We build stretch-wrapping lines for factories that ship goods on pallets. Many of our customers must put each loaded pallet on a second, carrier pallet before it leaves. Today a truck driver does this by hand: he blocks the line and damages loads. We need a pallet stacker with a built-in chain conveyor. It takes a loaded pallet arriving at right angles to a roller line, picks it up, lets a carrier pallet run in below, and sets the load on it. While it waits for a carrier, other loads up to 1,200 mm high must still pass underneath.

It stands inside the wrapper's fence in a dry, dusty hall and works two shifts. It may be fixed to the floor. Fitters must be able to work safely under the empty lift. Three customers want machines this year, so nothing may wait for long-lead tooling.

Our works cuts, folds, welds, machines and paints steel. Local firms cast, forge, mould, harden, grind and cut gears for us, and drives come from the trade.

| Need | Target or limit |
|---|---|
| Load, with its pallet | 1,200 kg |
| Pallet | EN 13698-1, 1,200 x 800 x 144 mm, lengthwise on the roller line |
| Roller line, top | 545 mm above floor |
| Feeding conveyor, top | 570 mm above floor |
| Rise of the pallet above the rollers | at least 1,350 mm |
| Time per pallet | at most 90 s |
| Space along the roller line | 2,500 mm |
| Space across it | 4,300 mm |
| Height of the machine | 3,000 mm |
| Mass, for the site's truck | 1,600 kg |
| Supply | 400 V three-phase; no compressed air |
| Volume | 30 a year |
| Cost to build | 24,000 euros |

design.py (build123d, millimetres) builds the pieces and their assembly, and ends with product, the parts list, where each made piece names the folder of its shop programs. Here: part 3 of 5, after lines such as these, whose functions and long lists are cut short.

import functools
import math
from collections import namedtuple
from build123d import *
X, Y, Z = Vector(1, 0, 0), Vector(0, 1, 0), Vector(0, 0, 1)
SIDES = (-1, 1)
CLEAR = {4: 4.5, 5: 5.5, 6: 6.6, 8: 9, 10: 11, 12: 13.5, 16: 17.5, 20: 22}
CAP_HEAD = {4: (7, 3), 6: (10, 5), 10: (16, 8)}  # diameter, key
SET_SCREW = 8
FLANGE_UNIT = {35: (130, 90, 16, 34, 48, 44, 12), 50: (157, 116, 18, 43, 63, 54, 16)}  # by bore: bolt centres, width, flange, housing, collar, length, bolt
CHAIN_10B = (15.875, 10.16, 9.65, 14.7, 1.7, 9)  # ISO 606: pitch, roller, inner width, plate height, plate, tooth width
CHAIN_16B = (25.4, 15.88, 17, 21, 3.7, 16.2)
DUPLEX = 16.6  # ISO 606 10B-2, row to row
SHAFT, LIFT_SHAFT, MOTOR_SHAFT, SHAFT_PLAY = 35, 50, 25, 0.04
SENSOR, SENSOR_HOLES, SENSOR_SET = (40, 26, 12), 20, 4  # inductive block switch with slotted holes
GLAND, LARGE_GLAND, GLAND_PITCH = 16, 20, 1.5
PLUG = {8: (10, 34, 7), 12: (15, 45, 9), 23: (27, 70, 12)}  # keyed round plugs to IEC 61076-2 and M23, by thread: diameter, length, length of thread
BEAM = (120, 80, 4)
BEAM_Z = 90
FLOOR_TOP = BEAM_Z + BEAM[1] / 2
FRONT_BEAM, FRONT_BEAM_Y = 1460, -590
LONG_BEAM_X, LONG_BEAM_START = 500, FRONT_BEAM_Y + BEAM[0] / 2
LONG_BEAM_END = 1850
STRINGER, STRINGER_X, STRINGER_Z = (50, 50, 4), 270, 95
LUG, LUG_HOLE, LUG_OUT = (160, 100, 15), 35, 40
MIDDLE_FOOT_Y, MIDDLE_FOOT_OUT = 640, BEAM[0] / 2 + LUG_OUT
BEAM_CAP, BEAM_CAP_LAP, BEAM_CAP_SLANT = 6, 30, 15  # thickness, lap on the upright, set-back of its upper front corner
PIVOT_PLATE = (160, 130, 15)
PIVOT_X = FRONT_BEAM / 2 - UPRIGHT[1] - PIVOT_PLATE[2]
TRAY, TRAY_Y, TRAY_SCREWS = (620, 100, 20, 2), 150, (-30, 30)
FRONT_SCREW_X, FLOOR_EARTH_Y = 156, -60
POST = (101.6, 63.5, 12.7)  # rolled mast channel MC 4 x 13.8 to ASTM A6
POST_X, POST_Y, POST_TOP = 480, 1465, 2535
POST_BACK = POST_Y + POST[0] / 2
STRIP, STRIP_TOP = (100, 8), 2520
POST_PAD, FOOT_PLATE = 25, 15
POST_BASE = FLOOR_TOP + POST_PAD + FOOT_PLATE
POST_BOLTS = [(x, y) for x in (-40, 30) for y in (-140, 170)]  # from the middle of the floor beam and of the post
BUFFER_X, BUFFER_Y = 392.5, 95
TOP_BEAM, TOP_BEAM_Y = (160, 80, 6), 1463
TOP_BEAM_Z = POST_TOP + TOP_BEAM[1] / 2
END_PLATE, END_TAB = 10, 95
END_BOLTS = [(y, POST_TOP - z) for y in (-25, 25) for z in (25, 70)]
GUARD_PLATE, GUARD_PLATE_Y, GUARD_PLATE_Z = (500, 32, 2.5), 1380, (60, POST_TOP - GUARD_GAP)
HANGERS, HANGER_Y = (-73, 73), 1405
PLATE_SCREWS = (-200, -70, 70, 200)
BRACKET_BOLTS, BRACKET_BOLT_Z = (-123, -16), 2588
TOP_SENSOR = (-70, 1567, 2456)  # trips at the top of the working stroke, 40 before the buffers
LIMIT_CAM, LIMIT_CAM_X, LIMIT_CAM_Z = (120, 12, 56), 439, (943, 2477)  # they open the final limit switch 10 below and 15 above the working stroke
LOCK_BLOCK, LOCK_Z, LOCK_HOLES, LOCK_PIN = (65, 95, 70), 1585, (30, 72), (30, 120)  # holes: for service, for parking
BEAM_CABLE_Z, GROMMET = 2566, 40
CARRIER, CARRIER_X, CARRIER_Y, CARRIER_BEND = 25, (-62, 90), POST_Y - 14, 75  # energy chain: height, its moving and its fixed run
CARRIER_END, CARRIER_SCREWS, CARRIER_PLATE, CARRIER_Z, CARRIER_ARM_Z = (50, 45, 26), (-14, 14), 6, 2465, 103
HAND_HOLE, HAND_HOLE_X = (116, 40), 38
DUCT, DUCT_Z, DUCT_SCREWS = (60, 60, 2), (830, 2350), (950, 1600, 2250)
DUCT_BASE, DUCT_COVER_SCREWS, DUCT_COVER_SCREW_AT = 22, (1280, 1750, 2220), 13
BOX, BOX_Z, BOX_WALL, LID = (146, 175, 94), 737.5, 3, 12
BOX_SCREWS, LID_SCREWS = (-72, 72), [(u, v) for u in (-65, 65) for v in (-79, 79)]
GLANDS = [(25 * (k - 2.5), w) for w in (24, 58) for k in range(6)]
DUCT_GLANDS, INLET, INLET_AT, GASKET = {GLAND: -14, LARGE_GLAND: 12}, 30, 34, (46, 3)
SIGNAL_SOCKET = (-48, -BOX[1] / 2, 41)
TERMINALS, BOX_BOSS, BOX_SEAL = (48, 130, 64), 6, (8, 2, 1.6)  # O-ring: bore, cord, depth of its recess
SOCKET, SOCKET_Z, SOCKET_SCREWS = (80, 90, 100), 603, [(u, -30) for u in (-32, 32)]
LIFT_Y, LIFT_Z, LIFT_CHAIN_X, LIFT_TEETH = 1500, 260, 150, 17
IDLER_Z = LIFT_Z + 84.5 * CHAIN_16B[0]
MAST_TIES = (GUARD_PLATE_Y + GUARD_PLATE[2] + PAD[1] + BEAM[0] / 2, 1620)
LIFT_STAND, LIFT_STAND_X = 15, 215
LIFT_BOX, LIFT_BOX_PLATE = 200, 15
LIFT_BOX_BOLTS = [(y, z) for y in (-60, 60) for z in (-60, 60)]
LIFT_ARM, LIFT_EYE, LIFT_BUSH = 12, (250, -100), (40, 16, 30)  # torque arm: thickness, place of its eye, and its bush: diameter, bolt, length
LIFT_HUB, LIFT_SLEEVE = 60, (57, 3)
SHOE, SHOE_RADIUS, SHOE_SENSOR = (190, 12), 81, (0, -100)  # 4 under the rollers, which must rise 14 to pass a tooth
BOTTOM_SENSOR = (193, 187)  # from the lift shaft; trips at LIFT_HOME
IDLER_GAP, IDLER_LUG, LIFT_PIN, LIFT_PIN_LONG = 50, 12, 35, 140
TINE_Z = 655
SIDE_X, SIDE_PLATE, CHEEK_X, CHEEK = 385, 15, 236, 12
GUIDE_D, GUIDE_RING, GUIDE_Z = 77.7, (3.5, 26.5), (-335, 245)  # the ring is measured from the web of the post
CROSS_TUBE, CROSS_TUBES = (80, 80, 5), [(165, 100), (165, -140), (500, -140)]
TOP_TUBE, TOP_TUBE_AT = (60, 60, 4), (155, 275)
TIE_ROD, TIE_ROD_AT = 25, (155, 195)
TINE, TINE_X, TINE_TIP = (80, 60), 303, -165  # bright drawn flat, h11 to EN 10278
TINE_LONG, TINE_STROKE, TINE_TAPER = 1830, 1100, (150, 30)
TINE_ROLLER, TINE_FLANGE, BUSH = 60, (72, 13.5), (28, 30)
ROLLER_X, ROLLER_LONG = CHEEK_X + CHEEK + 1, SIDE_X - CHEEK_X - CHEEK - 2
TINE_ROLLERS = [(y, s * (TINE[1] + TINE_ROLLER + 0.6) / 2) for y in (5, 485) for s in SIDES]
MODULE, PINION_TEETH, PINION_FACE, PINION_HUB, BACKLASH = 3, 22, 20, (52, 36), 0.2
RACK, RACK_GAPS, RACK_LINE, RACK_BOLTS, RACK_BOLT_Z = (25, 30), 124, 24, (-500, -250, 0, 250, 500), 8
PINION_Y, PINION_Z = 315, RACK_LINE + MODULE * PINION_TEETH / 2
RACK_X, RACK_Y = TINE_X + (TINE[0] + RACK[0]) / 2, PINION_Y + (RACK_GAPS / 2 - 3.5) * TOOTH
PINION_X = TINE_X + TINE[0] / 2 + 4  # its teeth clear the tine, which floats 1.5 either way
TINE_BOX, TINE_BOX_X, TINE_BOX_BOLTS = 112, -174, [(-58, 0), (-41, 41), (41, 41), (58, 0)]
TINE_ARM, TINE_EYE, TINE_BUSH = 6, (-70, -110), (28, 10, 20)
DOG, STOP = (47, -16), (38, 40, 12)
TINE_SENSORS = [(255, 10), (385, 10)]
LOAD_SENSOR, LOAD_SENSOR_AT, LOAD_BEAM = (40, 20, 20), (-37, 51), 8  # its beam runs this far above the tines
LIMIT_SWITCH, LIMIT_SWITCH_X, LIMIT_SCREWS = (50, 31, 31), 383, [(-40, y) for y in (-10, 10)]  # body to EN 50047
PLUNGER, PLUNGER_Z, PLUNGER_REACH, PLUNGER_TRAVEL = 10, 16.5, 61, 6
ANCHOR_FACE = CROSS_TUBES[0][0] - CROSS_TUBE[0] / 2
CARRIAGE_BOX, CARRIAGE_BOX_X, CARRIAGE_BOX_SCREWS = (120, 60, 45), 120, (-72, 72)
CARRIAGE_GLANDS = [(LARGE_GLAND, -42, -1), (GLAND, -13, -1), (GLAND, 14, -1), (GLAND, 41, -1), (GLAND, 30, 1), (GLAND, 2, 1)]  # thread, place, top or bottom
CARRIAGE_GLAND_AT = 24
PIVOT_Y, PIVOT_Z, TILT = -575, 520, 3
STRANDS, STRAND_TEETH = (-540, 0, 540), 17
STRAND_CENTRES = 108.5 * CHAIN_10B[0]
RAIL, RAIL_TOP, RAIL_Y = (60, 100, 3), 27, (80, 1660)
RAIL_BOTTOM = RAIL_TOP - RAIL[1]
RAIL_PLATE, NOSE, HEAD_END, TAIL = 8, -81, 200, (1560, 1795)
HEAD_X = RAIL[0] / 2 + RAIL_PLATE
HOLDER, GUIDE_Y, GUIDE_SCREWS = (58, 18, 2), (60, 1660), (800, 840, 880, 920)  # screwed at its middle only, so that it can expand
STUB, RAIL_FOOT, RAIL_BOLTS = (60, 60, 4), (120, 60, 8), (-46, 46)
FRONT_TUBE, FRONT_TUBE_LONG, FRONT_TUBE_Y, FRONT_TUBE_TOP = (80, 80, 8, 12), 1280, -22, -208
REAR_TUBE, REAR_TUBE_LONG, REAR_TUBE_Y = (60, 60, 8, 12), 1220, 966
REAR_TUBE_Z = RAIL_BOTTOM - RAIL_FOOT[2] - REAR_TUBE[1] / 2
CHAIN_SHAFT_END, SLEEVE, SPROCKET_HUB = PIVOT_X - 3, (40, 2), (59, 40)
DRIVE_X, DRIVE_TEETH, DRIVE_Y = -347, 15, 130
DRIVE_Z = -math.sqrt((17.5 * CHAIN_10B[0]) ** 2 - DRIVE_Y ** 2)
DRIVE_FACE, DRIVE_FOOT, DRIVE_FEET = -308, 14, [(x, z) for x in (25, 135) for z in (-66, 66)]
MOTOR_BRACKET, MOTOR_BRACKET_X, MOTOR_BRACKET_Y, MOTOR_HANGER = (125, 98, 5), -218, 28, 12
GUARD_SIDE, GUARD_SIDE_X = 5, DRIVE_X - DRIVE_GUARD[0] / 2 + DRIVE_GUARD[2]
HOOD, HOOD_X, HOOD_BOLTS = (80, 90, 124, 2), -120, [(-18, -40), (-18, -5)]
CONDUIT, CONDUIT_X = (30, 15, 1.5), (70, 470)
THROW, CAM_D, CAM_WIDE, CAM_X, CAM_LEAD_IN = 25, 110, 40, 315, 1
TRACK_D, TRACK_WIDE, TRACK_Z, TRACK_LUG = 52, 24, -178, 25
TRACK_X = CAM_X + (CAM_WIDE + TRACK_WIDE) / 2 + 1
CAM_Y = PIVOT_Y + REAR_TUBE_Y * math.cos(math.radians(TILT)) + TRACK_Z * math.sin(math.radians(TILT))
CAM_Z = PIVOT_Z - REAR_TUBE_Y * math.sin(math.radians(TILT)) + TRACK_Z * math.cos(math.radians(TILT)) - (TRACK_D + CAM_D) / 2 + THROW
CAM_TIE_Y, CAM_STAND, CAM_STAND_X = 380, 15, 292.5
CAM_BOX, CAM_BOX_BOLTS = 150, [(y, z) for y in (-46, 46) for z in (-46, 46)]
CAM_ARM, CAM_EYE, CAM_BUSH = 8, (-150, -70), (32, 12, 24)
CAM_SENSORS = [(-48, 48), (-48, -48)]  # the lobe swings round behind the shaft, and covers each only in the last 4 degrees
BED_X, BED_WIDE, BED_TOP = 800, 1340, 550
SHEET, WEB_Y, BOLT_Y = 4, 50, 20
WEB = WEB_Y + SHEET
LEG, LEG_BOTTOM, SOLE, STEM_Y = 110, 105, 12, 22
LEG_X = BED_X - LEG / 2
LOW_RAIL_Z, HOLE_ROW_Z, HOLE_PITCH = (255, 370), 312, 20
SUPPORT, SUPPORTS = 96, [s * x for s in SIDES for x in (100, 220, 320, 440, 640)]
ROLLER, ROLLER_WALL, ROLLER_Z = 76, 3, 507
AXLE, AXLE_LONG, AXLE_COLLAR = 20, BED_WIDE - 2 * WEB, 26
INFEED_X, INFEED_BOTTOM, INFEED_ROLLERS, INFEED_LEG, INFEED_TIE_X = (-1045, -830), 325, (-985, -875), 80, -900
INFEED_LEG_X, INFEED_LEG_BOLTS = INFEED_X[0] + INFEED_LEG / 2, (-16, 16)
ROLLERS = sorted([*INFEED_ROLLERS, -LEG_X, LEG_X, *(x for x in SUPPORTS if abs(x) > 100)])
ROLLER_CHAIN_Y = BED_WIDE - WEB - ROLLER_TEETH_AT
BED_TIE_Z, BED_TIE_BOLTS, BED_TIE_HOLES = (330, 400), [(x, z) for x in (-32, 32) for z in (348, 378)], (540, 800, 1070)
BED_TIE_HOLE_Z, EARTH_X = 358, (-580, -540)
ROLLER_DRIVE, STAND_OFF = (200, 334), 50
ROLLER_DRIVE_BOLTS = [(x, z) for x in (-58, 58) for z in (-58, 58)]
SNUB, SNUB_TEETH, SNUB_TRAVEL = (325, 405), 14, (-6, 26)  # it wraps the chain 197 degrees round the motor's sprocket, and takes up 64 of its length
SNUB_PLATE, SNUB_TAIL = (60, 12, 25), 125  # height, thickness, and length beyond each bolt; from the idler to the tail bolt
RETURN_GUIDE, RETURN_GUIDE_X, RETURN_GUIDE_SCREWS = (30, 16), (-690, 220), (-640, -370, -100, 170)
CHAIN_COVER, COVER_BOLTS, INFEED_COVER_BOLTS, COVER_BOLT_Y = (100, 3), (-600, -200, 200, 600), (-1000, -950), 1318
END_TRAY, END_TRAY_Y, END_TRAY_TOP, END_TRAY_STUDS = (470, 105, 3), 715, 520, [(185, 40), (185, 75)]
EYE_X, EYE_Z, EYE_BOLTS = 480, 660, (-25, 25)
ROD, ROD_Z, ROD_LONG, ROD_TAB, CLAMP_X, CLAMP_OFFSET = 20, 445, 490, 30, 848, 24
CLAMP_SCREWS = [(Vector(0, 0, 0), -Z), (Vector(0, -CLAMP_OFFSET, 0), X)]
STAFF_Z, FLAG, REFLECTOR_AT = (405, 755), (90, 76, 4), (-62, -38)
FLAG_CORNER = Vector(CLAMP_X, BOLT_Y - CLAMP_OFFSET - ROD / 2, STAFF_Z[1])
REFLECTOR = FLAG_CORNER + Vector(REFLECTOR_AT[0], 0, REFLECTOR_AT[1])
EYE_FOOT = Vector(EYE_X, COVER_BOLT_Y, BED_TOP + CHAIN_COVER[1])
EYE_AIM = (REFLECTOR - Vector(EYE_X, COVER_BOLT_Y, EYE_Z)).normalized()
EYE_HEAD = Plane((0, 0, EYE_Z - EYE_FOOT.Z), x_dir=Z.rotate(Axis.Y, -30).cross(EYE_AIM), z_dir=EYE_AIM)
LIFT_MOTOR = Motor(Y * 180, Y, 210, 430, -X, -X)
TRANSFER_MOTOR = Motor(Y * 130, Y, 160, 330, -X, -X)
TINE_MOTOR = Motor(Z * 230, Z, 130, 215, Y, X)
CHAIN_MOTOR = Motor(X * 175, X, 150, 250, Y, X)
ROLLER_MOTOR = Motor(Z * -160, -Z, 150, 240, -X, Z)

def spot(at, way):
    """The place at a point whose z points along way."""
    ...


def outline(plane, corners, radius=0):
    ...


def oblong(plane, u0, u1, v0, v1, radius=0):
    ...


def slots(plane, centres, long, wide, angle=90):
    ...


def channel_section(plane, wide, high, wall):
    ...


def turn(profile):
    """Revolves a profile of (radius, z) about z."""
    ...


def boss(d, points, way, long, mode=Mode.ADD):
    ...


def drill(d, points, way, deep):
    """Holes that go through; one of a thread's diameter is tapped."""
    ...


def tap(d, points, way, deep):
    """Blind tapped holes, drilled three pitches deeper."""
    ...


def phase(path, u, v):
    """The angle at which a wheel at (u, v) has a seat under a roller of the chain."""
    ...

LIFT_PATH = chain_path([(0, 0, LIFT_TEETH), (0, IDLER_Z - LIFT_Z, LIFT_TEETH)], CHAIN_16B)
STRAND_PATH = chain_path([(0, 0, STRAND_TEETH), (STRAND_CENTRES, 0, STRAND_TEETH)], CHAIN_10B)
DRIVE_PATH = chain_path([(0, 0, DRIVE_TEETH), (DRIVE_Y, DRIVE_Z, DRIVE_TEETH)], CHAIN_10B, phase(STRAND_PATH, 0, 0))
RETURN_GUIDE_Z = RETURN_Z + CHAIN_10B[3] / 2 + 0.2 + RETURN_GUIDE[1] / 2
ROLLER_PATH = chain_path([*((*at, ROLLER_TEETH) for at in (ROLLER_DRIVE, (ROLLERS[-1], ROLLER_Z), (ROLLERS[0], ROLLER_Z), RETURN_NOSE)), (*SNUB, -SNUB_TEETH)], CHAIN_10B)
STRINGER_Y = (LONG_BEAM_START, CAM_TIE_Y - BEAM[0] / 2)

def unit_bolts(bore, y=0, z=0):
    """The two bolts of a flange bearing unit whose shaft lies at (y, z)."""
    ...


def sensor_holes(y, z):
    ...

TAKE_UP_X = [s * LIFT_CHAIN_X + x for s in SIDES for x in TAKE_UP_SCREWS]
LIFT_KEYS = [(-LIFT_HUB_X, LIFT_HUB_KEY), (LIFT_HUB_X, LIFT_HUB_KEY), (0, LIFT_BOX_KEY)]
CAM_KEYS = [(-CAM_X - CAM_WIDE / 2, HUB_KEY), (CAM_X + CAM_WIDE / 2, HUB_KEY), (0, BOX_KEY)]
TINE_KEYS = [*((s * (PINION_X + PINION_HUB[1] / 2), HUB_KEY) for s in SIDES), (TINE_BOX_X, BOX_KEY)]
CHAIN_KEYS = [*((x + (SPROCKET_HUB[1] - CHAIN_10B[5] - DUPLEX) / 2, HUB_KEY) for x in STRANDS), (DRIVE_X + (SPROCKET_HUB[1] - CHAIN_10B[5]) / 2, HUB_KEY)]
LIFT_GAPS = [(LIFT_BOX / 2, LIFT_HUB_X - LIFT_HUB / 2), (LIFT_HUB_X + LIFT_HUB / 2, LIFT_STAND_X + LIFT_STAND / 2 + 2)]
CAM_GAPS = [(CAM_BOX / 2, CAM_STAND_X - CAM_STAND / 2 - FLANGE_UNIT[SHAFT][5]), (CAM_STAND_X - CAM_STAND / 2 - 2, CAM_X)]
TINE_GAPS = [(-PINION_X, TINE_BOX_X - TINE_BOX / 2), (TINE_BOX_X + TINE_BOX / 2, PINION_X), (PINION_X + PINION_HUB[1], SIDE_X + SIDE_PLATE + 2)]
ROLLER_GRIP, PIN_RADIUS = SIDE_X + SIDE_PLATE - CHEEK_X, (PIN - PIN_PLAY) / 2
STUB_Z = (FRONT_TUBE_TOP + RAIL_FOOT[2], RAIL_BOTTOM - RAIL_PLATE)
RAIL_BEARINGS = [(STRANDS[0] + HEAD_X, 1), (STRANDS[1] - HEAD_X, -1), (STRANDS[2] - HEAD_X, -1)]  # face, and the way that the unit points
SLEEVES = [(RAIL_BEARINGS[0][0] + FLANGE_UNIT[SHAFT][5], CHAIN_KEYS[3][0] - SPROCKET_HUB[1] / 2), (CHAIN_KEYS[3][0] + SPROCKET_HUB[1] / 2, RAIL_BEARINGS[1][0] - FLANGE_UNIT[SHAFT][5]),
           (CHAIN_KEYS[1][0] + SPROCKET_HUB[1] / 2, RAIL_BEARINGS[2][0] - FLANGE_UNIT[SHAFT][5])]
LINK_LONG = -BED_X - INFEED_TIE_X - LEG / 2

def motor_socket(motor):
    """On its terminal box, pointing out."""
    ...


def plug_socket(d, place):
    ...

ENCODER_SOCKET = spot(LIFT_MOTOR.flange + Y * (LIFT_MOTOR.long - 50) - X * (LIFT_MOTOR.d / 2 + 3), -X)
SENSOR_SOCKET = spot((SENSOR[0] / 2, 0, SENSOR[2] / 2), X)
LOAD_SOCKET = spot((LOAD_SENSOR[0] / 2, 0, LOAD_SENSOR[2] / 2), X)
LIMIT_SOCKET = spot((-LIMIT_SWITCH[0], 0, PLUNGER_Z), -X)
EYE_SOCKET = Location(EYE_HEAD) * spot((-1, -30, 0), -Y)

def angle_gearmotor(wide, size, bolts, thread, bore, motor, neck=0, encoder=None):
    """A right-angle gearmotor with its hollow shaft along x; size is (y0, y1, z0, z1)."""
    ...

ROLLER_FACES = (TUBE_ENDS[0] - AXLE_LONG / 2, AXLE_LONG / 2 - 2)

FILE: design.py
def make_roller_axle():
    """Its collars bear the pull of the axle bolts, so that none goes through the bearings."""
    (front, back), end, r, collar = ROLLER_FACES, AXLE_LONG / 2, AXLE / 2, AXLE_COLLAR / 2
    with BuildPart() as axle:
        turn([(0, -end), (collar, -end), (collar, front - 0.2), (r, front - 0.2), (r, back + 0.2), (collar, back + 0.2), (collar, end), (0, end)])
        for s in SIDES:
            tap(10, [(0, 0, s * end)], Z * -s, 24)
    return axle.part


def make_track_stud():
    """The stud of a track roller KR 52; its side plate bears on z = 0."""
    with BuildPart() as stud:
        turn([(0, 1.2 + TRACK_WIDE), (16, 1.2 + TRACK_WIDE), (16, 0.7), (19, 0.7), (19, 0), (10, 0), (10, -40), (9, -41), (0, -41)])
    return stud.part


def make_sensor():
    long, wide, thick = SENSOR
    with BuildPart() as sensor:
        extrude(oblong(Plane.XY, -long / 2, long / 2, -wide / 2, wide / 2, 2), thick)
        plug_socket(8, SENSOR_SOCKET)
        for d, deep in ((CLEAR[4], thick), (8, 5)):
            extrude(slots(Plane.XY.offset(thick), sensor_holes(0, 0), d + SENSOR_SET, d, 0), -deep, mode=Mode.SUBTRACT)
    return sensor.part


def make_load_sensor():
    """Looks forward along a tine, at the edge of the deck board that lies on it; x is up."""
    high, deep, thick = LOAD_SENSOR
    with BuildPart() as sensor:
        extrude(oblong(Plane.XY, -high / 2, high / 2, -deep / 2, deep / 2, 2), thick)
        boss(10, [(TINE[1] / 2 + LOAD_BEAM - LOAD_SENSOR_AT[1], -deep / 2, thick - 7)], -Y, 1)
        plug_socket(8, LOAD_SOCKET)
        drill(CLEAR[4], [(u, 0, 0) for u, _ in sensor_holes(0, 0)], Z, thick)
    return sensor.part


def make_limit_switch():
    """The final limit of the lift; its head starts at x = 0."""
    long, wide, high = LIMIT_SWITCH
    with BuildPart() as switch:
        extrude(oblong(Plane.XY, -long, 0, -wide / 2, wide / 2, 3), high)
        extrude(oblong(Plane.YZ, -10, 10, PLUNGER_Z - 10, PLUNGER_Z + 10, 2), 30)
        plug_socket(12, LIMIT_SOCKET)
        drill(PLUNGER + 0.1, [(12, 0, PLUNGER_Z)], X, 18)
        drill(PLUNGER + 4.1, [(12 - PLUNGER_TRAVEL, 0, PLUNGER_Z)], X, PLUNGER_TRAVEL + 4)
        drill(CLEAR[4], [(x, y, 0) for x, y in LIMIT_SCREWS], Z, high)
    return switch.part


def make_limit_plunger():
    roller = PLUNGER_REACH - 6
    with BuildPart() as plunger:
        boss(PLUNGER + 4, [(12, 0, PLUNGER_Z)], X, 4)
        boss(PLUNGER, [(12, 0, PLUNGER_Z)], X, roller - 12)
        boss(12, [(roller, -2.5, PLUNGER_Z)], Y, 5)
    return plunger.part


def make_lock_pin():
    d, long = LOCK_PIN
    with BuildPart() as pin:
        turn([(0, 8), (20.5, 8), (22, 6.5), (22, 0), (d / 2, 0), (d / 2, 4 - long), (d / 2 - 2, -long), (0, -long)])
    return pin.part


def make_plug(d):
    """It screws down onto the face round its socket, at z = 0."""
    outside, long, thread = PLUG[d]
    r = outside / 2
    with BuildPart() as plug:
        turn([(d / 2, 0), (r, 0), (r, 0.35 * long), (r - 0.6, 0.35 * long), (r - 0.6, 0.7 * long), (0.65 * r, long), (0, long), (0, thread + 1), (d / 2, thread + 1)])
    return plug.part


def make_signal_socket():
    with BuildPart() as plug:
        turn([(0, -BOX_WALL), (LARGE_GLAND / 2, -BOX_WALL), (LARGE_GLAND / 2, 0), (13, 0), (13, 5), (11.5, 5), (11.5, 22), (9.5, 22), (9.5, 10), (0, 10)])
    return plug.part


def make_carrier_end():
    """A mounting bracket of the energy chain, whose comb grips the cable."""
    wide, long, high = CARRIER_END
    with BuildPart() as end:
        extrude(channel_section(Plane.XZ, wide, high, 4), long / 2, both=True)
        drill(CLEAR[6], [(x, 0, 0) for x in CARRIER_SCREWS], Z, 4)
    return end.part


def make_carriage_box():
    wide, high, deep = CARRIAGE_BOX
    with BuildPart() as box:
        extrude(oblong(Plane.XY, -wide / 2, wide / 2, -high / 2, high / 2, 5), deep)
        for d, u, s in CARRIAGE_GLANDS:
            drill(d, [(u, s * high / 2, CARRIAGE_GLAND_AT)], Y * -s, 10)
        extrude(oblong(Plane.XY, -wide / 2 - 22, wide / 2 + 22, -12, 12, 5), 4)
        drill(CLEAR[6], [(u, 0, 0) for u in CARRIAGE_BOX_SCREWS], Z, 4)
    return box.part


def make_terminal_box():
    """Its back lies on z = 0; y is up, and x points to the front of the machine."""
    wide, high, deep = BOX
    with BuildPart() as box:
        extrude(oblong(Plane.XY, -wide / 2, wide / 2, -high / 2, high / 2, 6), deep - LID)
        extrude(oblong(Plane.XY.offset(BOX_WALL), BOX_WALL - wide / 2, wide / 2 - BOX_WALL, BOX_WALL - high / 2, high / 2 - BOX_WALL, 3), deep, mode=Mode.SUBTRACT)
        boss(13, [(u, v, 0) for u, v in LID_SCREWS], Z, deep - LID)
        drill(4, [(u, v, deep - LID) for u, v in LID_SCREWS], -Z, 14)
        boss(18, [(0, v, 0) for v in BOX_SCREWS], Z, BOX_BOSS)
        drill(CLEAR[6], [(0, v, 0) for v in BOX_SCREWS], Z, BOX_BOSS)
        drill(BOX_SEAL[0] + 2 * BOX_SEAL[1] + 0.4, [(0, v, 0) for v in BOX_SCREWS], Z, BOX_SEAL[2])
        drill(INLET, [(0, -high / 2, INLET_AT)], Y, BOX_WALL)
        drill(LARGE_GLAND, [SIGNAL_SOCKET], Y, BOX_WALL)
        for d, u in DUCT_GLANDS.items():
            drill(d, [(u, high / 2, INLET_AT)], -Y, BOX_WALL)
        drill(GLAND, [(-wide / 2, v, w) for v, w in GLANDS], X, BOX_WALL)
    return box.part


def make_box_lid():
    wide, high, _ = BOX
    with BuildPart() as lid:
        extrude(oblong(Plane.XY, -wide / 2, wide / 2, -high / 2, high / 2, 6), LID)
        fillet(lid.edges().group_by(Axis.Z)[-1], 3)
        extrude(oblong(Plane.XY, 16 - wide / 2, wide / 2 - 16, 16 - high / 2, high / 2 - 16, 3), LID - BOX_WALL, mode=Mode.SUBTRACT)
        drill(CLEAR[4], [(u, v, 0) for u, v in LID_SCREWS], Z, LID)
    return lid.part


def make_terminals():
    wide, long, high = TERMINALS
    with BuildPart() as strip:
        extrude(oblong(Plane.XY, -17.5, 17.5, -80, 80), 2)
        extrude(oblong(Plane.XY, -wide / 2, wide / 2, -long / 2, long / 2, 2), high)
        drill(CLEAR[6], [(0, v, 0) for v in BOX_SCREWS], Z, 2)
    return strip.part


def make_gland(d, cable=None):
    """With its seal open, or drawn tight on the cable given."""
    r = d / 2
    with BuildPart() as gland:
        with BuildSketch() as sketch:
            RegularPolygon(r + 1.5, 6, major_radius=False)
        extrude(sketch.sketch, 3.5)
        turn([(0, -8), (r, -8), (r, 5.5), (r + 2.6, 5.5), (r + 2.6, 19), (r - 0.4, 25), (0, 25)])
        drill(cable or d - 6, [(0, 0, -8)], Z, 33)
    return gland.part


def make_grommet():
    r, back = GROMMET / 2, -END_PLATE
    with BuildPart() as grommet:
        turn([(r - 4, 2), (r + 3, 2), (r + 3, 0), (r, 0), (r, back), (r + 1, back), (r, back - 2), (r - 4, back - 2)])
    return grommet.part


def make_edge_guard():
    """Lines the hand hole in the top beam, whose underside is z = 0."""
    (long, wide), wall = HAND_HOLE, TOP_BEAM[2]
    with BuildPart() as guard:
        for grow, z, high in ((6, -2, 2), (0, 0, wall), (2, wall, 2)):
            extrude(slots(Plane.XY.offset(z), [(0, 0)], long + grow, wide + grow, 0), high)
        extrude(slots(Plane.XY, [(0, 0)], long - 6, wide - 6, 0), 2 * wall, both=True, mode=Mode.SUBTRACT)
    return guard.part


def make_box_seal():
    with BuildPart() as ring:
        Torus((BOX_SEAL[0] + BOX_SEAL[1]) / 2, BOX_SEAL[1] / 2)
    return ring.part


def make_earth_lug():
    with BuildPart() as lug:
        extrude(slots(Plane.XY, [(0, -7)], 29, 15), 1)
        boss(7.5, [(0, -16, 0)], Z, 14)
        drill(8.4, [(0, 0, 0)], Z, 1)
    return lug.part


def make_socket():
    """The heavy connector for the motor cable from the cabinet, with its hood and gland."""
    wide, high, deep = SOCKET
    with BuildPart() as plug:
        extrude(oblong(Plane.XY, -wide / 2, wide / 2, -high / 2, high / 2, 5), 5)
        extrude(oblong(Plane.XY, -24, 24, -high / 2 - 20, high / 2, 6), deep)
        boss(20, [(0, 11, deep)], Z, 48)
        drill(CLEAR[6], [(u, v, 0) for u, v in SOCKET_SCREWS], Z, 5)
    return plug.part


def make_photocell():
    """In its hood, on a stand, aimed at the reflector; the foot lies on z = 0."""
    head, high = EYE_HEAD, EYE_HEAD.origin.Z
    with BuildPart() as eye:
        extrude(oblong(Plane.XY, -36, 36, -14, 14, 5), 4)
        boss(12, [(0, 0, 0)], Z, high - 20)
        extrude(outline(head, [(-48, -28), (-44, -28), (-44, 20), (44, 20), (44, -28), (48, -28), (48, 24), (-48, 24)]), 22, both=True)
        extrude(oblong(head, -26, 6, -30, 21, 3), 18, both=True)
        boss(18, [head.from_local_coords((-10, 0, 18))], EYE_AIM, 4)
        plug_socket(8, EYE_SOCKET)
        drill(CLEAR[6], [(x, 0, 0) for x in EYE_BOLTS], Z, 4)
    return eye.part


def make_cross_clamp():
    """Takes a rod along x and a staff along z, each under a screw."""
    with BuildPart() as clamp:
        extrude(oblong(Plane.YZ, -CLAMP_OFFSET - 18, 18, -18, 18, 6), 18, both=True)
        drill(ROD + 0.1, [(-18, 0, 0)], X, 36)
        drill(ROD + 0.1, [(0, -CLAMP_OFFSET, -18)], Z, 36)
        for at, way in CLAMP_SCREWS:
            drill(8, [at], way, 18)
    return clamp.part


def make_reflector():
    with BuildPart() as reflector:
        turn([(CLEAR[4] / 2, 0), (40, 0), (40, 6), (38, 8), (CLEAR[4] / 2, 8)])
    return reflector.part


def make_lift_gearmotor():
    return angle_gearmotor(LIFT_BOX, (-105, LIFT_MOTOR.flange.Y, -120, 140), LIFT_BOX_BOLTS, 12, LIFT_SHAFT, LIFT_MOTOR, encoder=ENCODER_SOCKET)


def make_transfer_gearmotor():
    return angle_gearmotor(CAM_BOX, (-80, TRANSFER_MOTOR.flange.Y, -95, 80), CAM_BOX_BOLTS, 10, SHAFT, TRANSFER_MOTOR)


def make_tine_gearmotor():
    return angle_gearmotor(TINE_BOX, (-70, 70, -70, 80), TINE_BOX_BOLTS, 8, SHAFT, TINE_MOTOR, neck=84)


# Where every copy stands

TURNED, FLIPPED, ALONG_X = Rot(0, 0, 180), Rot(0, 180, 0), spot((0, 0, 0), X)
CARRIAGE = Pos(0, POST_Y, TINE_Z)
CHAIN_FRAME = Pos(0, PIVOT_Y, PIVOT_Z) * Rot(-TILT, 0, 0)
BED_EDGES = [Pos(), Pos(0, BED_WIDE, 0) * TURNED]
RAILS = [CHAIN_FRAME * Pos(x, 0, 0) for x in STRANDS]
LIFT_AXIS = Pos(0, LIFT_Y, LIFT_Z) * ALONG_X * Rot(0, 0, phase(LIFT_PATH, 0, 0) - 90)
CAM_AXIS = Pos(0, CAM_Y, CAM_Z) * ALONG_X * TURNED
TINE_AXIS = CARRIAGE * Pos(0, PINION_Y, PINION_Z) * ALONG_X
CHAIN_AXIS = CHAIN_FRAME * ALONG_X * Rot(0, 0, phase(STRAND_PATH, 0, 0) - 90)
DRIVE_AXIS = CHAIN_FRAME * Pos(0, DRIVE_Y, DRIVE_Z) * ALONG_X * Rot(0, 0, phase(DRIVE_PATH, DRIVE_Y, DRIVE_Z) - 90)
ROLLER_FLANGE_Y = BED_WIDE - WEB - STAND_OFF
ROLLER_DRIVE_AXIS = spot((ROLLER_DRIVE[0], ROLLER_CHAIN_Y, ROLLER_DRIVE[1]), -Y) * Rot(0, 0, phase(ROLLER_PATH, *ROLLER_DRIVE) - 90)
BOX_BACK = Location(Plane((-POST_X, POST_Y, BOX_Z), x_dir=-Y, z_dir=-X))
SOCKET_BACK = BOX_BACK * Pos(0, SOCKET_Z - BOX_Z, 0)
DUCT_BACK = Location(Plane((-POST_X, POST_Y, sum(DUCT_Z) / 2), x_dir=Z, z_dir=-X))
STRAND_HUB, MOTOR_HUB = SPROCKET_HUB, (46, 30)


def paired(x, y=0, z=0, frame=Pos()):
    return [frame * Pos(s * x, y, z) for s in SIDES]


def facing(x, y, z, frame=Pos(), out=1):
    """Left and right, with z pointing away from the middle, or toward it."""
    return [frame * spot((s * x, y, z), X * s * out) for s in SIDES]


def both_ends(axis, x):
    """Left and right on a shaft, pointing outward, with their keyways in line."""
    return [axis * Pos(0, 0, -x) * FLIPPED, axis * Pos(0, 0, x)]


def on(places, *shifts):
    """Each shift, a point or a place, from each of the places."""
    return [p * (s if isinstance(s, Location) else Pos(*s)) for p in places for s in shifts]


def set_screws(places, bore, z):
    return on(places, spot((0, -(bore - SHAFT_PLAY) / 2 - SET_SCREW, z), -Y))


def heads(places, points, z, way=Z):
    return on(places, *(spot((u, v, z), way) for u, v in points))


def in_gap(axis, gap, sides=SIDES):
    return [axis * Pos(0, 0, s * sum(gap) / 2) for s in sides]


def torque_arm(name, face, thick, eye, bush):
    """The arm on the face of a gearbox, its bush, and the plate that the bush is bolted to."""
    seat = face * Pos((thick - bush[2]) / 2, *eye)
    return {f"{name} torque arm": [face], f"{name} arm bush": [seat * ALONG_X], f"{name} motor plate": [seat]}


LUG_Z = FLOOR_TOP - BEAM[2] - LUG[2]
AT = {
    "Front beam": [Pos(0, FRONT_BEAM_Y, BEAM_Z)],
    "Front beam cap": paired((FRONT_BEAM + BEAM_CAP) / 2, FRONT_BEAM_Y, BEAM_Z),
    "Long beam": on(paired(LONG_BEAM_X, (LONG_BEAM_START + LONG_BEAM_END) / 2, BEAM_Z), Rot(0, 0, 90)),
    "Floor tie": [Pos(0, y, BEAM_Z) for y in (CAM_TIE_Y, *MAST_TIES)],
    "Plate pad": [spot((x, GUARD_PLATE_Y + GUARD_PLATE[2], BEAM_Z), Y) for x in PLATE_SCREWS],
    "Stringer": on(paired(STRINGER_X, sum(STRINGER_Y) / 2, STRINGER_Z), Rot(0, 0, 90)),
    "Foot lug": [*(Pos(s * (FRONT_BEAM / 2 + LUG_OUT), FRONT_BEAM_Y, LUG_Z) * Rot(0, 0, 90 - 90 * s) for s in SIDES),
                 *on(paired(LONG_BEAM_X, LONG_BEAM_END + LUG_OUT, LUG_Z), Rot(0, 0, 90))],
    "Foot bridge": paired(LONG_BEAM_X, MIDDLE_FOOT_Y, FLOOR_TOP),
    "Upright": [Pos(s * FRONT_BEAM / 2, PIVOT_Y, FLOOR_TOP) * Rot(0, 0, 90 * s) for s in SIDES],
    "Pivot plate": paired(PIVOT_X + PIVOT_PLATE[2] / 2, PIVOT_Y, PIVOT_Z),
    "Cam stand": paired(CAM_STAND_X, CAM_Y, CAM_Z),
    **torque_arm("Cam", Pos(CAM_BOX / 2, CAM_Y, CAM_Z), CAM_ARM, CAM_EYE, CAM_BUSH),
    "Lift stand": paired(LIFT_STAND_X, LIFT_Y, LIFT_Z),
    **torque_arm("Lift", Pos(LIFT_BOX / 2, LIFT_Y, LIFT_Z), LIFT_ARM, LIFT_EYE, LIFT_BUSH),
    "Chain shoe": paired(LIFT_CHAIN_X, LIFT_Y, LIFT_Z),
    "Slack switch": facing(LIFT_CHAIN_X - SHOE[1] / 2, LIFT_Y + SHOE_SENSOR[0], LIFT_Z + SHOE_SENSOR[1], out=-1),
    "Floor earth lug": [Pos(-LONG_BEAM_X, FLOOR_EARTH_Y, FLOOR_TOP)],
    "Post pad": [Pos(s * LONG_BEAM_X, POST_Y, FLOOR_TOP + POST_PAD / 2) * Rot(0, 90 - 90 * s, 0) for s in SIDES],
    "Cable tray": [Pos(0, TRAY_Y, STRINGER_Z + STRINGER[1] / 2)],
    "Post": [Pos(s * POST_X, POST_Y, POST_BASE) * Rot(0, 0, 90 * s) for s in SIDES],
    "Post strip": paired(POST_X - STRIP[0] / 2, POST_Y - (POST[0] + STRIP[1]) / 2, POST_BASE),
    "Post foot": [Pos(s * LONG_BEAM_X, POST_Y, POST_BASE - FOOT_PLATE / 2) * Rot(0, 90 - 90 * s, 0) for s in SIDES],
    "Post gusset": paired(POST_X + END_PLATE / 2, POST_Y, POST_BASE),
    "Limit cam": [Location(Plane((LIMIT_CAM_X + LIMIT_CAM[1], POST_BACK + LIMIT_CAM[0] / 2, z), x_dir=Y * -s, z_dir=-X)) for s, z in zip(SIDES, LIMIT_CAM_Z)],
    "Lock block": paired(POST_X + 10 - LOCK_BLOCK[0] / 2, POST_BACK, LOCK_Z),
    "Top beam": [Pos(0, TOP_BEAM_Y, TOP_BEAM_Z)],
    "Beam sleeve": [spot((x, TOP_BEAM_Y, BRACKET_BOLT_Z), Y) for x in BRACKET_BOLTS],
    "Screw sleeve": [Pos(x, LIFT_Y, TOP_BEAM_Z) for x in TAKE_UP_X],
    "Take-up washer": [Pos(x, LIFT_Y, POST_TOP + TOP_BEAM[1]) for x in TAKE_UP_X],
    "Edge guard": [Pos(HAND_HOLE_X, CARRIER_Y, POST_TOP)],
    "Carrier lug": [Location(Plane((CARRIER_X[1] + CARRIER_END[2] / 2, CARRIER_Y, CARRIER_Z), x_dir=-Y, z_dir=-X))],
    "Carrier arm": [spot((CARRIER_X[0] - CARRIER_END[2] / 2, CARRIER_Y, TINE_Z + CARRIER_ARM_Z), X)],
    "Beam end": paired(POST_X + END_PLATE / 2, TOP_BEAM_Y, TOP_BEAM_Z),
    "Idler lug": on(paired(LIFT_CHAIN_X, LIFT_Y, IDLER_Z), *paired((IDLER_GAP + IDLER_LUG) / 2)),
    "Idler pin": on(paired(LIFT_CHAIN_X, LIFT_Y, IDLER_Z), ALONG_X),
    "Lift idler": on(paired(LIFT_CHAIN_X, LIFT_Y, IDLER_Z), ALONG_X * Rot(0, 0, phase(LIFT_PATH, 0, IDLER_Z - LIFT_Z))),
    "Central plate": [Pos(0, GUARD_PLATE_Y, GUARD_PLATE_Z[0])],
    "Hanger bolt": [spot((x, HANGER_Y, POST_TOP), -Z) for x in HANGERS],

    "Top bracket": [Pos(TOP_SENSOR[0], TOP_BEAM_Y + TOP_BEAM[0] / 2, BRACKET_BOLT_Z)],
    "Bottom buffer": paired(BUFFER_X, POST_Y + BUFFER_Y, POST_BASE),
    "Top buffer": on(paired(BUFFER_X, POST_Y, POST_TOP), FLIPPED),
    "Duct base": [DUCT_BACK],
    "Cable duct": [DUCT_BACK],
    "Terminal box": [BOX_BACK],
    "Box lid": [BOX_BACK * Pos(0, 0, BOX[2] - LID)],
    "Terminals": [BOX_BACK * Pos(0, 0, BOX_BOSS)],
    "Box seal": [BOX_BACK * Pos(0, v, BOX_SEAL[2] / 2) for v in BOX_SCREWS],
    "Gland": [BOX_BACK * spot((-BOX[0] / 2, v, w), -X) * Rot(0, 0, 90) for v, w in GLANDS],
    "Duct gland": [BOX_BACK * spot((DUCT_GLANDS[GLAND], BOX[1] / 2, INLET_AT), Y)],
    "Large gland": [BOX_BACK * spot((DUCT_GLANDS[LARGE_GLAND], BOX[1] / 2, INLET_AT), Y)],
    "Signal socket": [BOX_BACK * spot(SIGNAL_SOCKET, -Y)],
    "Grommet": [spot((-POST_X - END_PLATE, POST_Y, BEAM_CABLE_Z), -X)],
    "Socket gasket": [SOCKET_BACK * spot((0, SOCKET[1] / 2, INLET_AT), Y)],
    "Supply socket": [SOCKET_BACK],
    "Lift shaft": [LIFT_AXIS],
    "Lift gearmotor": [Pos(0, LIFT_Y, LIFT_Z)],
    "Lift box key": [LIFT_AXIS],
    "Lift hub key": [LIFT_AXIS * Pos(0, 0, x) for x, _ in LIFT_KEYS[:2]],
    "Lift sprocket": both_ends(LIFT_AXIS, LIFT_CHAIN_X),
    "Lift bearing": facing(LIFT_STAND_X + LIFT_STAND / 2, LIFT_Y, LIFT_Z),
    "Lift box sleeve": in_gap(LIFT_AXIS, LIFT_GAPS[0]),
    "Lift hub sleeve": in_gap(LIFT_AXIS, LIFT_GAPS[1]),
    "Lift chain": on(paired(LIFT_CHAIN_X, LIFT_Y, LIFT_Z), ALONG_X),
    "Bottom switch": [spot((-LIFT_STAND_X - LIFT_STAND / 2, LIFT_Y + BOTTOM_SENSOR[0], LIFT_Z + BOTTOM_SENSOR[1]), -X)],
    "Top switch": [spot(TOP_SENSOR, -Z) * Rot(0, 0, 90)],
    "Eccentric shaft": [CAM_AXIS],
    "Transfer gearmotor": [Pos(0, CAM_Y, CAM_Z)],
    "Transfer box key": [CAM_AXIS],
    "Eccentric key": [CAM_AXIS * Pos(0, 0, x) for x, _ in CAM_KEYS[:2]],
    "Eccentric": both_ends(CAM_AXIS, CAM_X),
    "Cam box sleeve": in_gap(CAM_AXIS, CAM_GAPS[0]),
    "Eccentric sleeve": in_gap(CAM_AXIS, CAM_GAPS[1]),
    "Cam bearing": facing(CAM_STAND_X - CAM_STAND / 2, CAM_Y, CAM_Z, out=-1),
    "Cam switch": [spot((s * (CAM_STAND_X + CAM_STAND / 2), CAM_Y + y, CAM_Z + z), X * s) * TURNED for s, (y, z) in zip(SIDES, CAM_SENSORS)],
    "Side plate": paired(SIDE_X + SIDE_PLATE / 2, frame=CARRIAGE),
    "Cheek": paired(CHEEK_X + CHEEK / 2, frame=CARRIAGE),
    "Anchor tube": [CARRIAGE * Pos(0, *CROSS_TUBES[0])],
    "Cross tube": [CARRIAGE * Pos(0, y, z) for y, z in CROSS_TUBES[1:]],
    "Top tube": [CARRIAGE * Pos(0, *TOP_TUBE_AT)],
    "Tie rod": [CARRIAGE * spot((0, *TIE_ROD_AT), X)],
    "Tine stop": paired(SIDE_X - STOP[0] / 2, DOG[0] + CAP_HEAD[10][0] / 2, DOG[1], CARRIAGE),
    "Chain comb": paired(LIFT_CHAIN_X, ANCHOR_FACE, CROSS_TUBES[0][1], CARRIAGE),
    "Guide stud": [p for z in GUIDE_Z for p in facing(SIDE_X + SIDE_PLATE, 0, z, CARRIAGE)],
    "Tine roller": [p for y, z in TINE_ROLLERS for p in facing(ROLLER_X, y, z, CARRIAGE)],
    "Roller pin": [p for y, z in TINE_ROLLERS for p in facing(CHEEK_X, y, z, CARRIAGE)],
    "Left tine": [CARRIAGE * Pos(-TINE_X, TINE_TIP, 0)],
    "Right tine": [CARRIAGE * Pos(TINE_X, TINE_TIP, 0)],
    "Rack": [CARRIAGE * Pos(s * RACK_X, RACK_Y, RACK_LINE) * Rot(0, 0, 90 - 90 * s) for s in SIDES],
    "Tail tie": [CARRIAGE * Pos(0, TINE_TIP + TINE_LONG, 0)],
    "Tine shaft": [TINE_AXIS],
    "Tine gearmotor": [CARRIAGE * Pos(TINE_BOX_X, PINION_Y, PINION_Z)],
    **torque_arm("Tine", CARRIAGE * Pos(TINE_BOX_X + TINE_BOX / 2, PINION_Y, PINION_Z), TINE_ARM, TINE_EYE, TINE_BUSH),
    "Tine box key": [TINE_AXIS * Pos(0, 0, TINE_BOX_X)],
    "Pinion key": [TINE_AXIS * Pos(0, 0, x) for x, _ in TINE_KEYS[:2]],
    "Pinion": on(both_ends(TINE_AXIS, PINION_X + PINION_HUB[1]), FLIPPED),
    "Tine box sleeve": in_gap(TINE_AXIS, TINE_GAPS[0], [1]),
    "Tine shaft sleeve": in_gap(TINE_AXIS, TINE_GAPS[1], [1]),
    "Pinion sleeve": in_gap(TINE_AXIS, TINE_GAPS[2]),
    "Tine bearing": facing(SIDE_X + SIDE_PLATE, PINION_Y, PINION_Z, CARRIAGE),
    "Tine switch": [CARRIAGE * spot((SIDE_X, y, z), -X) * TURNED for y, z in TINE_SENSORS],
    "Load sensor": [CARRIAGE * Location(Plane((SIDE_X, *LOAD_SENSOR_AT), x_dir=Z, z_dir=-X))],
    "Limit switch": [CARRIAGE * Pos(LIMIT_SWITCH_X, TOP_TUBE_AT[0], TOP_TUBE_AT[1] + TOP_TUBE[1] / 2)],
    "Carriage box": [CARRIAGE * spot((CARRIAGE_BOX_X, ANCHOR_FACE + CROSS_TUBE[0], CROSS_TUBES[0][1]), Y)],
    "Front tube": [CHAIN_FRAME * Pos(0, FRONT_TUBE_Y, FRONT_TUBE_TOP - FRONT_TUBE[1] / 2)],
    "Conduit": [CHAIN_FRAME * Pos(sum(CONDUIT_X) / 2, FRONT_TUBE_Y + CONDUIT[0] / 2, FRONT_TUBE_TOP + CONDUIT[1] / 2)],
    "Rear tube": [CHAIN_FRAME * Pos(0, REAR_TUBE_Y, REAR_TUBE_Z)],
    "Track lug": paired(TRACK_X + TRACK_LUG / 2, REAR_TUBE_Y, TRACK_Z, CHAIN_FRAME),
    "Track stud": facing(TRACK_X, REAR_TUBE_Y, TRACK_Z, CHAIN_FRAME, -1),
    "Rail": RAILS,
    "Guide holder": on(RAILS, (0, 0, RAIL_TOP)),
    "Chain guide": on(RAILS, (0, 0, RAIL_TOP + HOLDER[2])),
    "Return strip": on(RAILS, (0, 0, RAIL_BOTTOM + RAIL[2])),
    "Head plate": on(RAILS, *paired(HEAD_X - RAIL_PLATE / 2)),
    "Head floor": on(RAILS, (0, 0, STUB_Z[1])),
    "Nose plate": on(RAILS, (0, NOSE, 0)),
    "Tail plate": on(RAILS, *paired(HEAD_X - RAIL_PLATE / 2, STRAND_CENTRES)),
    "Draw bar": on(RAILS, (0, TAIL[1], 0)),
    "Stub": on(RAILS, Pos(0, FRONT_TUBE_Y, sum(STUB_Z) / 2) * Rot(0, 90, 0)),
    "Rail foot": on(RAILS, (0, FRONT_TUBE_Y, FRONT_TUBE_TOP), (0, REAR_TUBE_Y, RAIL_BOTTOM - RAIL_FOOT[2])),
    "Take-up pin": on(RAILS, spot((0, STRAND_CENTRES, 0), X)),
    "Strand idler": on(RAILS, spot((0, STRAND_CENTRES, 0), X) * Rot(0, 0, phase(STRAND_PATH, STRAND_CENTRES, 0))),
    "Strand chain": on(RAILS, ALONG_X),
    "Chain shaft": [CHAIN_AXIS],
    "Chain key": [CHAIN_AXIS * Pos(0, 0, x) for x, _ in CHAIN_KEYS],
    "Strand sprocket": [CHAIN_AXIS * Pos(0, 0, x) for x in STRANDS],
    "Drive sprocket": [CHAIN_AXIS * Pos(0, 0, DRIVE_X)],
    "Short sleeve": in_gap(CHAIN_AXIS, SLEEVES[0], [1]),
    "Middle sleeve": in_gap(CHAIN_AXIS, SLEEVES[1], [1]),
    "Long sleeve": in_gap(CHAIN_AXIS, SLEEVES[2], [1]),
    "Rail bearing": [CHAIN_FRAME * spot((x, 0, 0), X * way) for x, way in RAIL_BEARINGS],
    "Pivot bearing": facing(PIVOT_X, PIVOT_Y, PIVOT_Z, out=-1),
    "Motor bracket": [CHAIN_FRAME * Pos(MOTOR_BRACKET_X, MOTOR_BRACKET_Y, FRONT_TUBE_TOP)],
    "Motor stay": [CHAIN_FRAME * Pos(MOTOR_BRACKET_X, MOTOR_BRACKET_Y, 0)],
    "Motor hanger": [CHAIN_FRAME * Pos(MOTOR_BRACKET_X, MOTOR_BRACKET_Y, 0)],
    "Chain gearmotor": [CHAIN_FRAME * Pos(DRIVE_FACE, DRIVE_Y, DRIVE_Z)],
    "Chain motor shaft": [DRIVE_AXIS * Pos(0, 0, DRIVE_FACE) * FLIPPED],
    "Chain motor sprocket": [DRIVE_AXIS * Pos(0, 0, DRIVE_X)],
    "Drive chain": [CHAIN_FRAME * spot((DRIVE_X, 0, 0), X)],
    "Drive guard": [CHAIN_FRAME * Pos(DRIVE_X, 0, 0)],
    "Guard front": [CHAIN_FRAME * Pos(DRIVE_X, 0, 0)],
    "Guard side": [CHAIN_FRAME * Pos(GUARD_SIDE_X, 0, 0)],
    "Hood": [CHAIN_FRAME * Pos(HOOD_X, 0, FRONT_TUBE_TOP)],
    "Leg": on(BED_EDGES, *paired(LEG_X)),
    "Low rail": BED_EDGES[:1],
    "Rear frame": BED_EDGES[1:],
    "Roller support": [Pos(x, 0, 0) for x in SUPPORTS],
    "Bed tie": [Pos(x, BED_WIDE / 2, 0) for x in (-LEG_X, LEG_X, INFEED_TIE_X)],
    "Infeed front": [Pos(sum(INFEED_X) / 2, 0, 0)],
    "Infeed back": [Pos(sum(INFEED_X) / 2, BED_WIDE, 0) * TURNED],
    "Infeed leg": on([Pos(INFEED_LEG_X, 0, 0)], *BED_EDGES),
    "Infeed link": [spot((-BED_X - LINK_LONG / 2, y, BED_TIE_HOLE_Z), X) for y in BED_TIE_HOLES[1:]],
    "Roller tube": [spot((x, BED_WIDE / 2, ROLLER_Z), Y) * Rot(0, 0, -phase(ROLLER_PATH, x, ROLLER_Z)) for x in ROLLERS],
    "Roller axle": [spot((x, BED_WIDE / 2, ROLLER_Z), Y) for x in ROLLERS],
    "Roller gearmotor": [spot((ROLLER_DRIVE[0], ROLLER_FLANGE_Y, ROLLER_DRIVE[1]), Y)],
    "Roller motor shaft": [ROLLER_DRIVE_AXIS * Pos(0, 0, ROLLER_CHAIN_Y - ROLLER_FLANGE_Y) * FLIPPED],
    "Roller motor sprocket": [ROLLER_DRIVE_AXIS],
    "Roller chain": [spot((0, ROLLER_CHAIN_Y, 0), -Y)],
    "Roller idler": [spot((SNUB[0], ROLLER_CHAIN_Y, SNUB[1]), -Y) * Rot(0, 0, phase(ROLLER_PATH, *SNUB))],
    "Roller idler sleeve": [spot((SNUB[0], ROLLER_CHAIN_Y, SNUB[1]), -Y)],
    "Snub plate": [spot((SNUB[0], BED_WIDE - WEB_Y, SNUB[1]), Y)],
    "Snub washer": [spot((SNUB[0], BED_WIDE - WEB_Y + SNUB_PLATE[1], SNUB[1]), Y)],
    "Return guide": [Location(Plane((RETURN_GUIDE_X[0], BED_WIDE - WEB - RETURN_GUIDE[0] / 2, RETURN_GUIDE_Z + RETURN_GUIDE[1] / 2), x_dir=Y, z_dir=-Z))],
    "Chain cover": [Pos(0, BED_WIDE, BED_TOP)],
    "Infeed cover": [Pos(INFEED_X[0], BED_WIDE, BED_TOP)],
    "Corner guide": [Pos(BED_X, BED_WIDE, BED_TOP + CHAIN_COVER[1])],
    "Photocell": [Pos(EYE_FOOT)],
    "Earth lug": [spot((x, WEB_Y - SHEET, HOLE_ROW_Z), -Y) for x in EARTH_X],
    "End tray": [Pos(BED_X, END_TRAY_Y, END_TRAY_TOP)],
    "Reflector rod": [spot((BED_X - LEG + ROD_LONG / 2, BOLT_Y, ROD_Z), X)],
    "Rod tab": [Pos(BED_X + SHEET / 2, BOLT_Y, ROD_Z)],
    "Cross clamp": [Pos(CLAMP_X, BOLT_Y, ROD_Z)],
    "Reflector staff": [Pos(CLAMP_X, BOLT_Y - CLAMP_OFFSET, sum(STAFF_Z) / 2)],
    "Reflector flag": [Pos(FLAG_CORNER)],
    "Reflector": [spot(REFLECTOR, Y)],
}
MOTORS = {"Lift": LIFT_MOTOR, "Transfer": TRANSFER_MOTOR, "Roller": ROLLER_MOTOR, "Chain": CHAIN_MOTOR, "Tine": TINE_MOTOR}
LEG_FEET = on(AT["Leg"] + AT["Infeed leg"], (0, STEM_Y, 0))
ANCHORED_FEET = [*AT["Foot lug"][:2], *paired(LONG_BEAM_X + MIDDLE_FOOT_OUT, MIDDLE_FOOT_Y, FLOOR_TOP), *AT["Foot lug"][2:]]
FLOOR_FEET = ANCHORED_FEET + paired(LONG_BEAM_X - MIDDLE_FOOT_OUT, MIDDLE_FOOT_Y, FLOOR_TOP)
AT |= {
    "Floor foot": [Pos(p.position.X, p.position.Y, 0) for p in FLOOR_FEET],
    "Bed foot": LEG_FEET,
    "Leg sole": on(LEG_FEET[:4], (0, 0, LEG_BOTTOM - SOLE)),
    "Lift idler sleeve": AT["Lift idler"],
    "Lock pin": on(AT["Lock block"], (0, LOCK_HOLES[1], LOCK_BLOCK[2] / 2)),
    "Limit plunger": AT["Limit switch"],
    "Fixed carrier end": AT["Carrier lug"],
    "Moving carrier end": AT["Carrier arm"],
    **{f"{name} motor plug": on(AT[f"{name} gearmotor"], motor_socket(motor)) for name, motor in MOTORS.items()},
    **{f"{name} plug": on(AT[name], SENSOR_SOCKET) for name in ("Bottom switch", "Top switch", "Slack switch", "Cam switch", "Tine switch")},
    "Load sensor plug": on(AT["Load sensor"], LOAD_SOCKET),
    "Photocell plug": on(AT["Photocell"], EYE_SOCKET),
    "Encoder plug": on(AT["Lift gearmotor"], ENCODER_SOCKET),
    "Limit switch plug": on(AT["Limit switch"], LIMIT_SOCKET),
    "Lift output": AT["Lift shaft"],
    "Lift insert": AT["Lift bearing"],
    "Transfer output": AT["Eccentric shaft"],
    "Cam insert": AT["Cam bearing"],
    "Chain keeper": AT["Chain comb"],
    **{name: on(AT["Carriage box"], *(spot((u, s * CARRIAGE_BOX[1] / 2, CARRIAGE_GLAND_AT), Y * s) for d, u, s in CARRIAGE_GLANDS if d == size))
       for name, size in (("Carriage gland", GLAND), ("Large carriage gland", LARGE_GLAND))},
    "Guide roller": AT["Guide stud"],
    "Roller bush": on(AT["Tine roller"], FLIPPED * Pos(0, 0, -BUSH[1]), (0, 0, ROLLER_LONG - BUSH[1])),
    "Pin washer": on(AT["Roller pin"], (0, 0, ROLLER_GRIP + 0.5)),
    "Tine output": AT["Tine box key"],
    "Tine insert": AT["Tine bearing"],
    "Track roller": AT["Track stud"],
    "Sprocket cover": AT["Nose plate"],
    "Strand idler sleeve": AT["Take-up pin"],
    "Rail insert": AT["Rail bearing"],
    "Pivot insert": AT["Pivot bearing"],
    "Stand-off": heads(AT["Roller gearmotor"], ROLLER_DRIVE_BOLTS, STAND_OFF / 2),
}


def unit_heads(name, bore=SHAFT):
    return heads(AT[name], unit_bolts(bore), FLANGE_UNIT[bore][2])


def switch_heads(name, z=SENSOR[2] - 5):
    return heads(AT[name], sensor_holes(0, 0), z)


def insert_screws(name, bore=SHAFT):
    return set_screws(AT[name], bore, FLANGE_UNIT[bore][5] - 5)


def hub_screws(name, bore, long, chain=CHAIN_10B, rows=1):
    return set_screws(AT[name], bore, long - 7 - (chain[5] + DUPLEX * (rows - 1)) / 2)


def frame_heads(points, way):
    return [CHAIN_FRAME * spot(p, way) for p in points]


def arm_heads(name, bolts, thick):
    return on(AT[name], *(spot((thick, y, z), X) for y, z in bolts))


BED_COVER_TOP = BED_TOP + CHAIN_COVER[1]
# Every screw that has no locking nut goes in with medium threadlocker
SCREWS = {
    "Floor jack nut": ("ISO4032 M20", on(FLOOR_FEET, FLIPPED)),
    "Floor lock nut": ("ISO4032 M20", on(FLOOR_FEET, (0, 0, LUG[2]))),
    "Bed jack nut": ("ISO4032 M20", on(AT["Leg sole"] + on(LEG_FEET[4:], (0, 0, LEG_BOTTOM)), FLIPPED)),
    "Bed lock nut": ("ISO4032 M20", on(LEG_FEET, (0, 0, LEG_BOTTOM + SHEET))),
    "Tray screw": ("ISO7380 M4x8", heads(AT["Cable tray"], [(s * STRINGER_X, y) for s in SIDES for y in TRAY_SCREWS], TRAY[3])),
    "Floor earth bolt": ("ISO4017 M8x12", on(AT["Floor earth lug"], (0, 0, 1))),
    "Front beam screw": ("ISO4017 M8x12", [Pos(FRONT_SCREW_X, FRONT_BEAM_Y, FLOOR_TOP)]),  # for the earth bond to the wrapper
    "Post bolt": ("ISO4017 M16x35", [Pos(s * (LONG_BEAM_X + x), POST_Y + y, POST_BASE) for s in SIDES for x, y in POST_BOLTS]),
    "Beam bolt": ("ISO4017 M10x20", [p for y, z in END_BOLTS for p in facing(POST_X + END_PLATE, POST_Y + y, z)]),
    "Take-up screw": ("ISO4017 M16x240", on(AT["Take-up washer"], (0, 0, 3))),
    "Take-up nut": ("ISO4032 M16", [spot((x, LIFT_Y, POST_TOP), -Z) * Rot(0, 0, 90) for x in TAKE_UP_X]),
    "Fixed carrier screw": ("ISO7380 M6x10", heads(AT["Fixed carrier end"], [(x, 0) for x in CARRIER_SCREWS], 4)),
    "Moving carrier screw": ("ISO7380 M6x10", heads(AT["Moving carrier end"], [(x, 0) for x in CARRIER_SCREWS], 4)),
    "Plate screw": ("ISO4017 M8x12", [spot((x, GUARD_PLATE_Y, BEAM_Z), -Y) for x in PLATE_SCREWS]),
    "Bracket bolt": ("ISO4017 M10x180", [spot((x, TOP_BEAM_Y - TOP_BEAM[0] / 2, BRACKET_BOLT_Z), -Y) for x in BRACKET_BOLTS]),
    "Bracket nut": ("ISO7040 M10", [spot((x, TOP_BEAM_Y + TOP_BEAM[0] / 2 + SHEET, BRACKET_BOLT_Z), Y) for x in BRACKET_BOLTS]),
    "Duct screw": ("ISO4762 M6x10", [spot((-POST_X - DUCT[2], POST_Y, z), -X) for z in DUCT_SCREWS]),
    "Duct cover screw": ("ISO7380 M4x8", [DUCT_BACK * spot((z - sum(DUCT_Z) / 2, s * DUCT[0] / 2, DUCT_COVER_SCREW_AT), Y * s) for s in SIDES for z in DUCT_COVER_SCREWS]),
    "Box screw": ("ISO4762 M6x16", heads(AT["Terminals"], [(0, v) for v in BOX_SCREWS], 2)),
    "Lid screw": ("ISO4762 M4x20", heads(AT["Box lid"], LID_SCREWS, LID)),
    "Socket screw": ("ISO4762 M6x12", heads(AT["Supply socket"], SOCKET_SCREWS, 5)),
    "Lift bearing bolt": ("ISO4017 M16x55", unit_heads("Lift bearing", LIFT_SHAFT)),
    "Lift bearing nut": ("ISO7040 M16", heads(AT["Lift bearing"], unit_bolts(LIFT_SHAFT), -LIFT_STAND, -Z)),
    "Lift motor bolt": ("ISO4017 M12x35", arm_heads("Lift torque arm", LIFT_BOX_BOLTS, LIFT_ARM)),
    "Lift arm bolt": ("ISO4017 M16x45", on(AT["Lift arm bush"], (0, 0, LIFT_BUSH[2]))),
    "Slack switch screw": ("ISO4762 M4x16", switch_heads("Slack switch")),
    "Lift set screw": ("ISO4026 M8x8", insert_screws("Lift insert", LIFT_SHAFT) + hub_screws("Lift sprocket", LIFT_SHAFT, LIFT_HUB, CHAIN_16B)),
    "Bottom switch screw": ("ISO4762 M4x16", switch_heads("Bottom switch")),
    "Top switch screw": ("ISO4762 M4x12", switch_heads("Top switch")),
    "Cam bearing bolt": ("ISO4017 M12x30", unit_heads("Cam bearing")),
    "Transfer motor bolt": ("ISO4017 M10x25", arm_heads("Cam torque arm", CAM_BOX_BOLTS, CAM_ARM)),
    "Cam arm bolt": ("ISO4017 M12x40", on(AT["Cam arm bush"], (0, 0, CAM_BUSH[2]))),
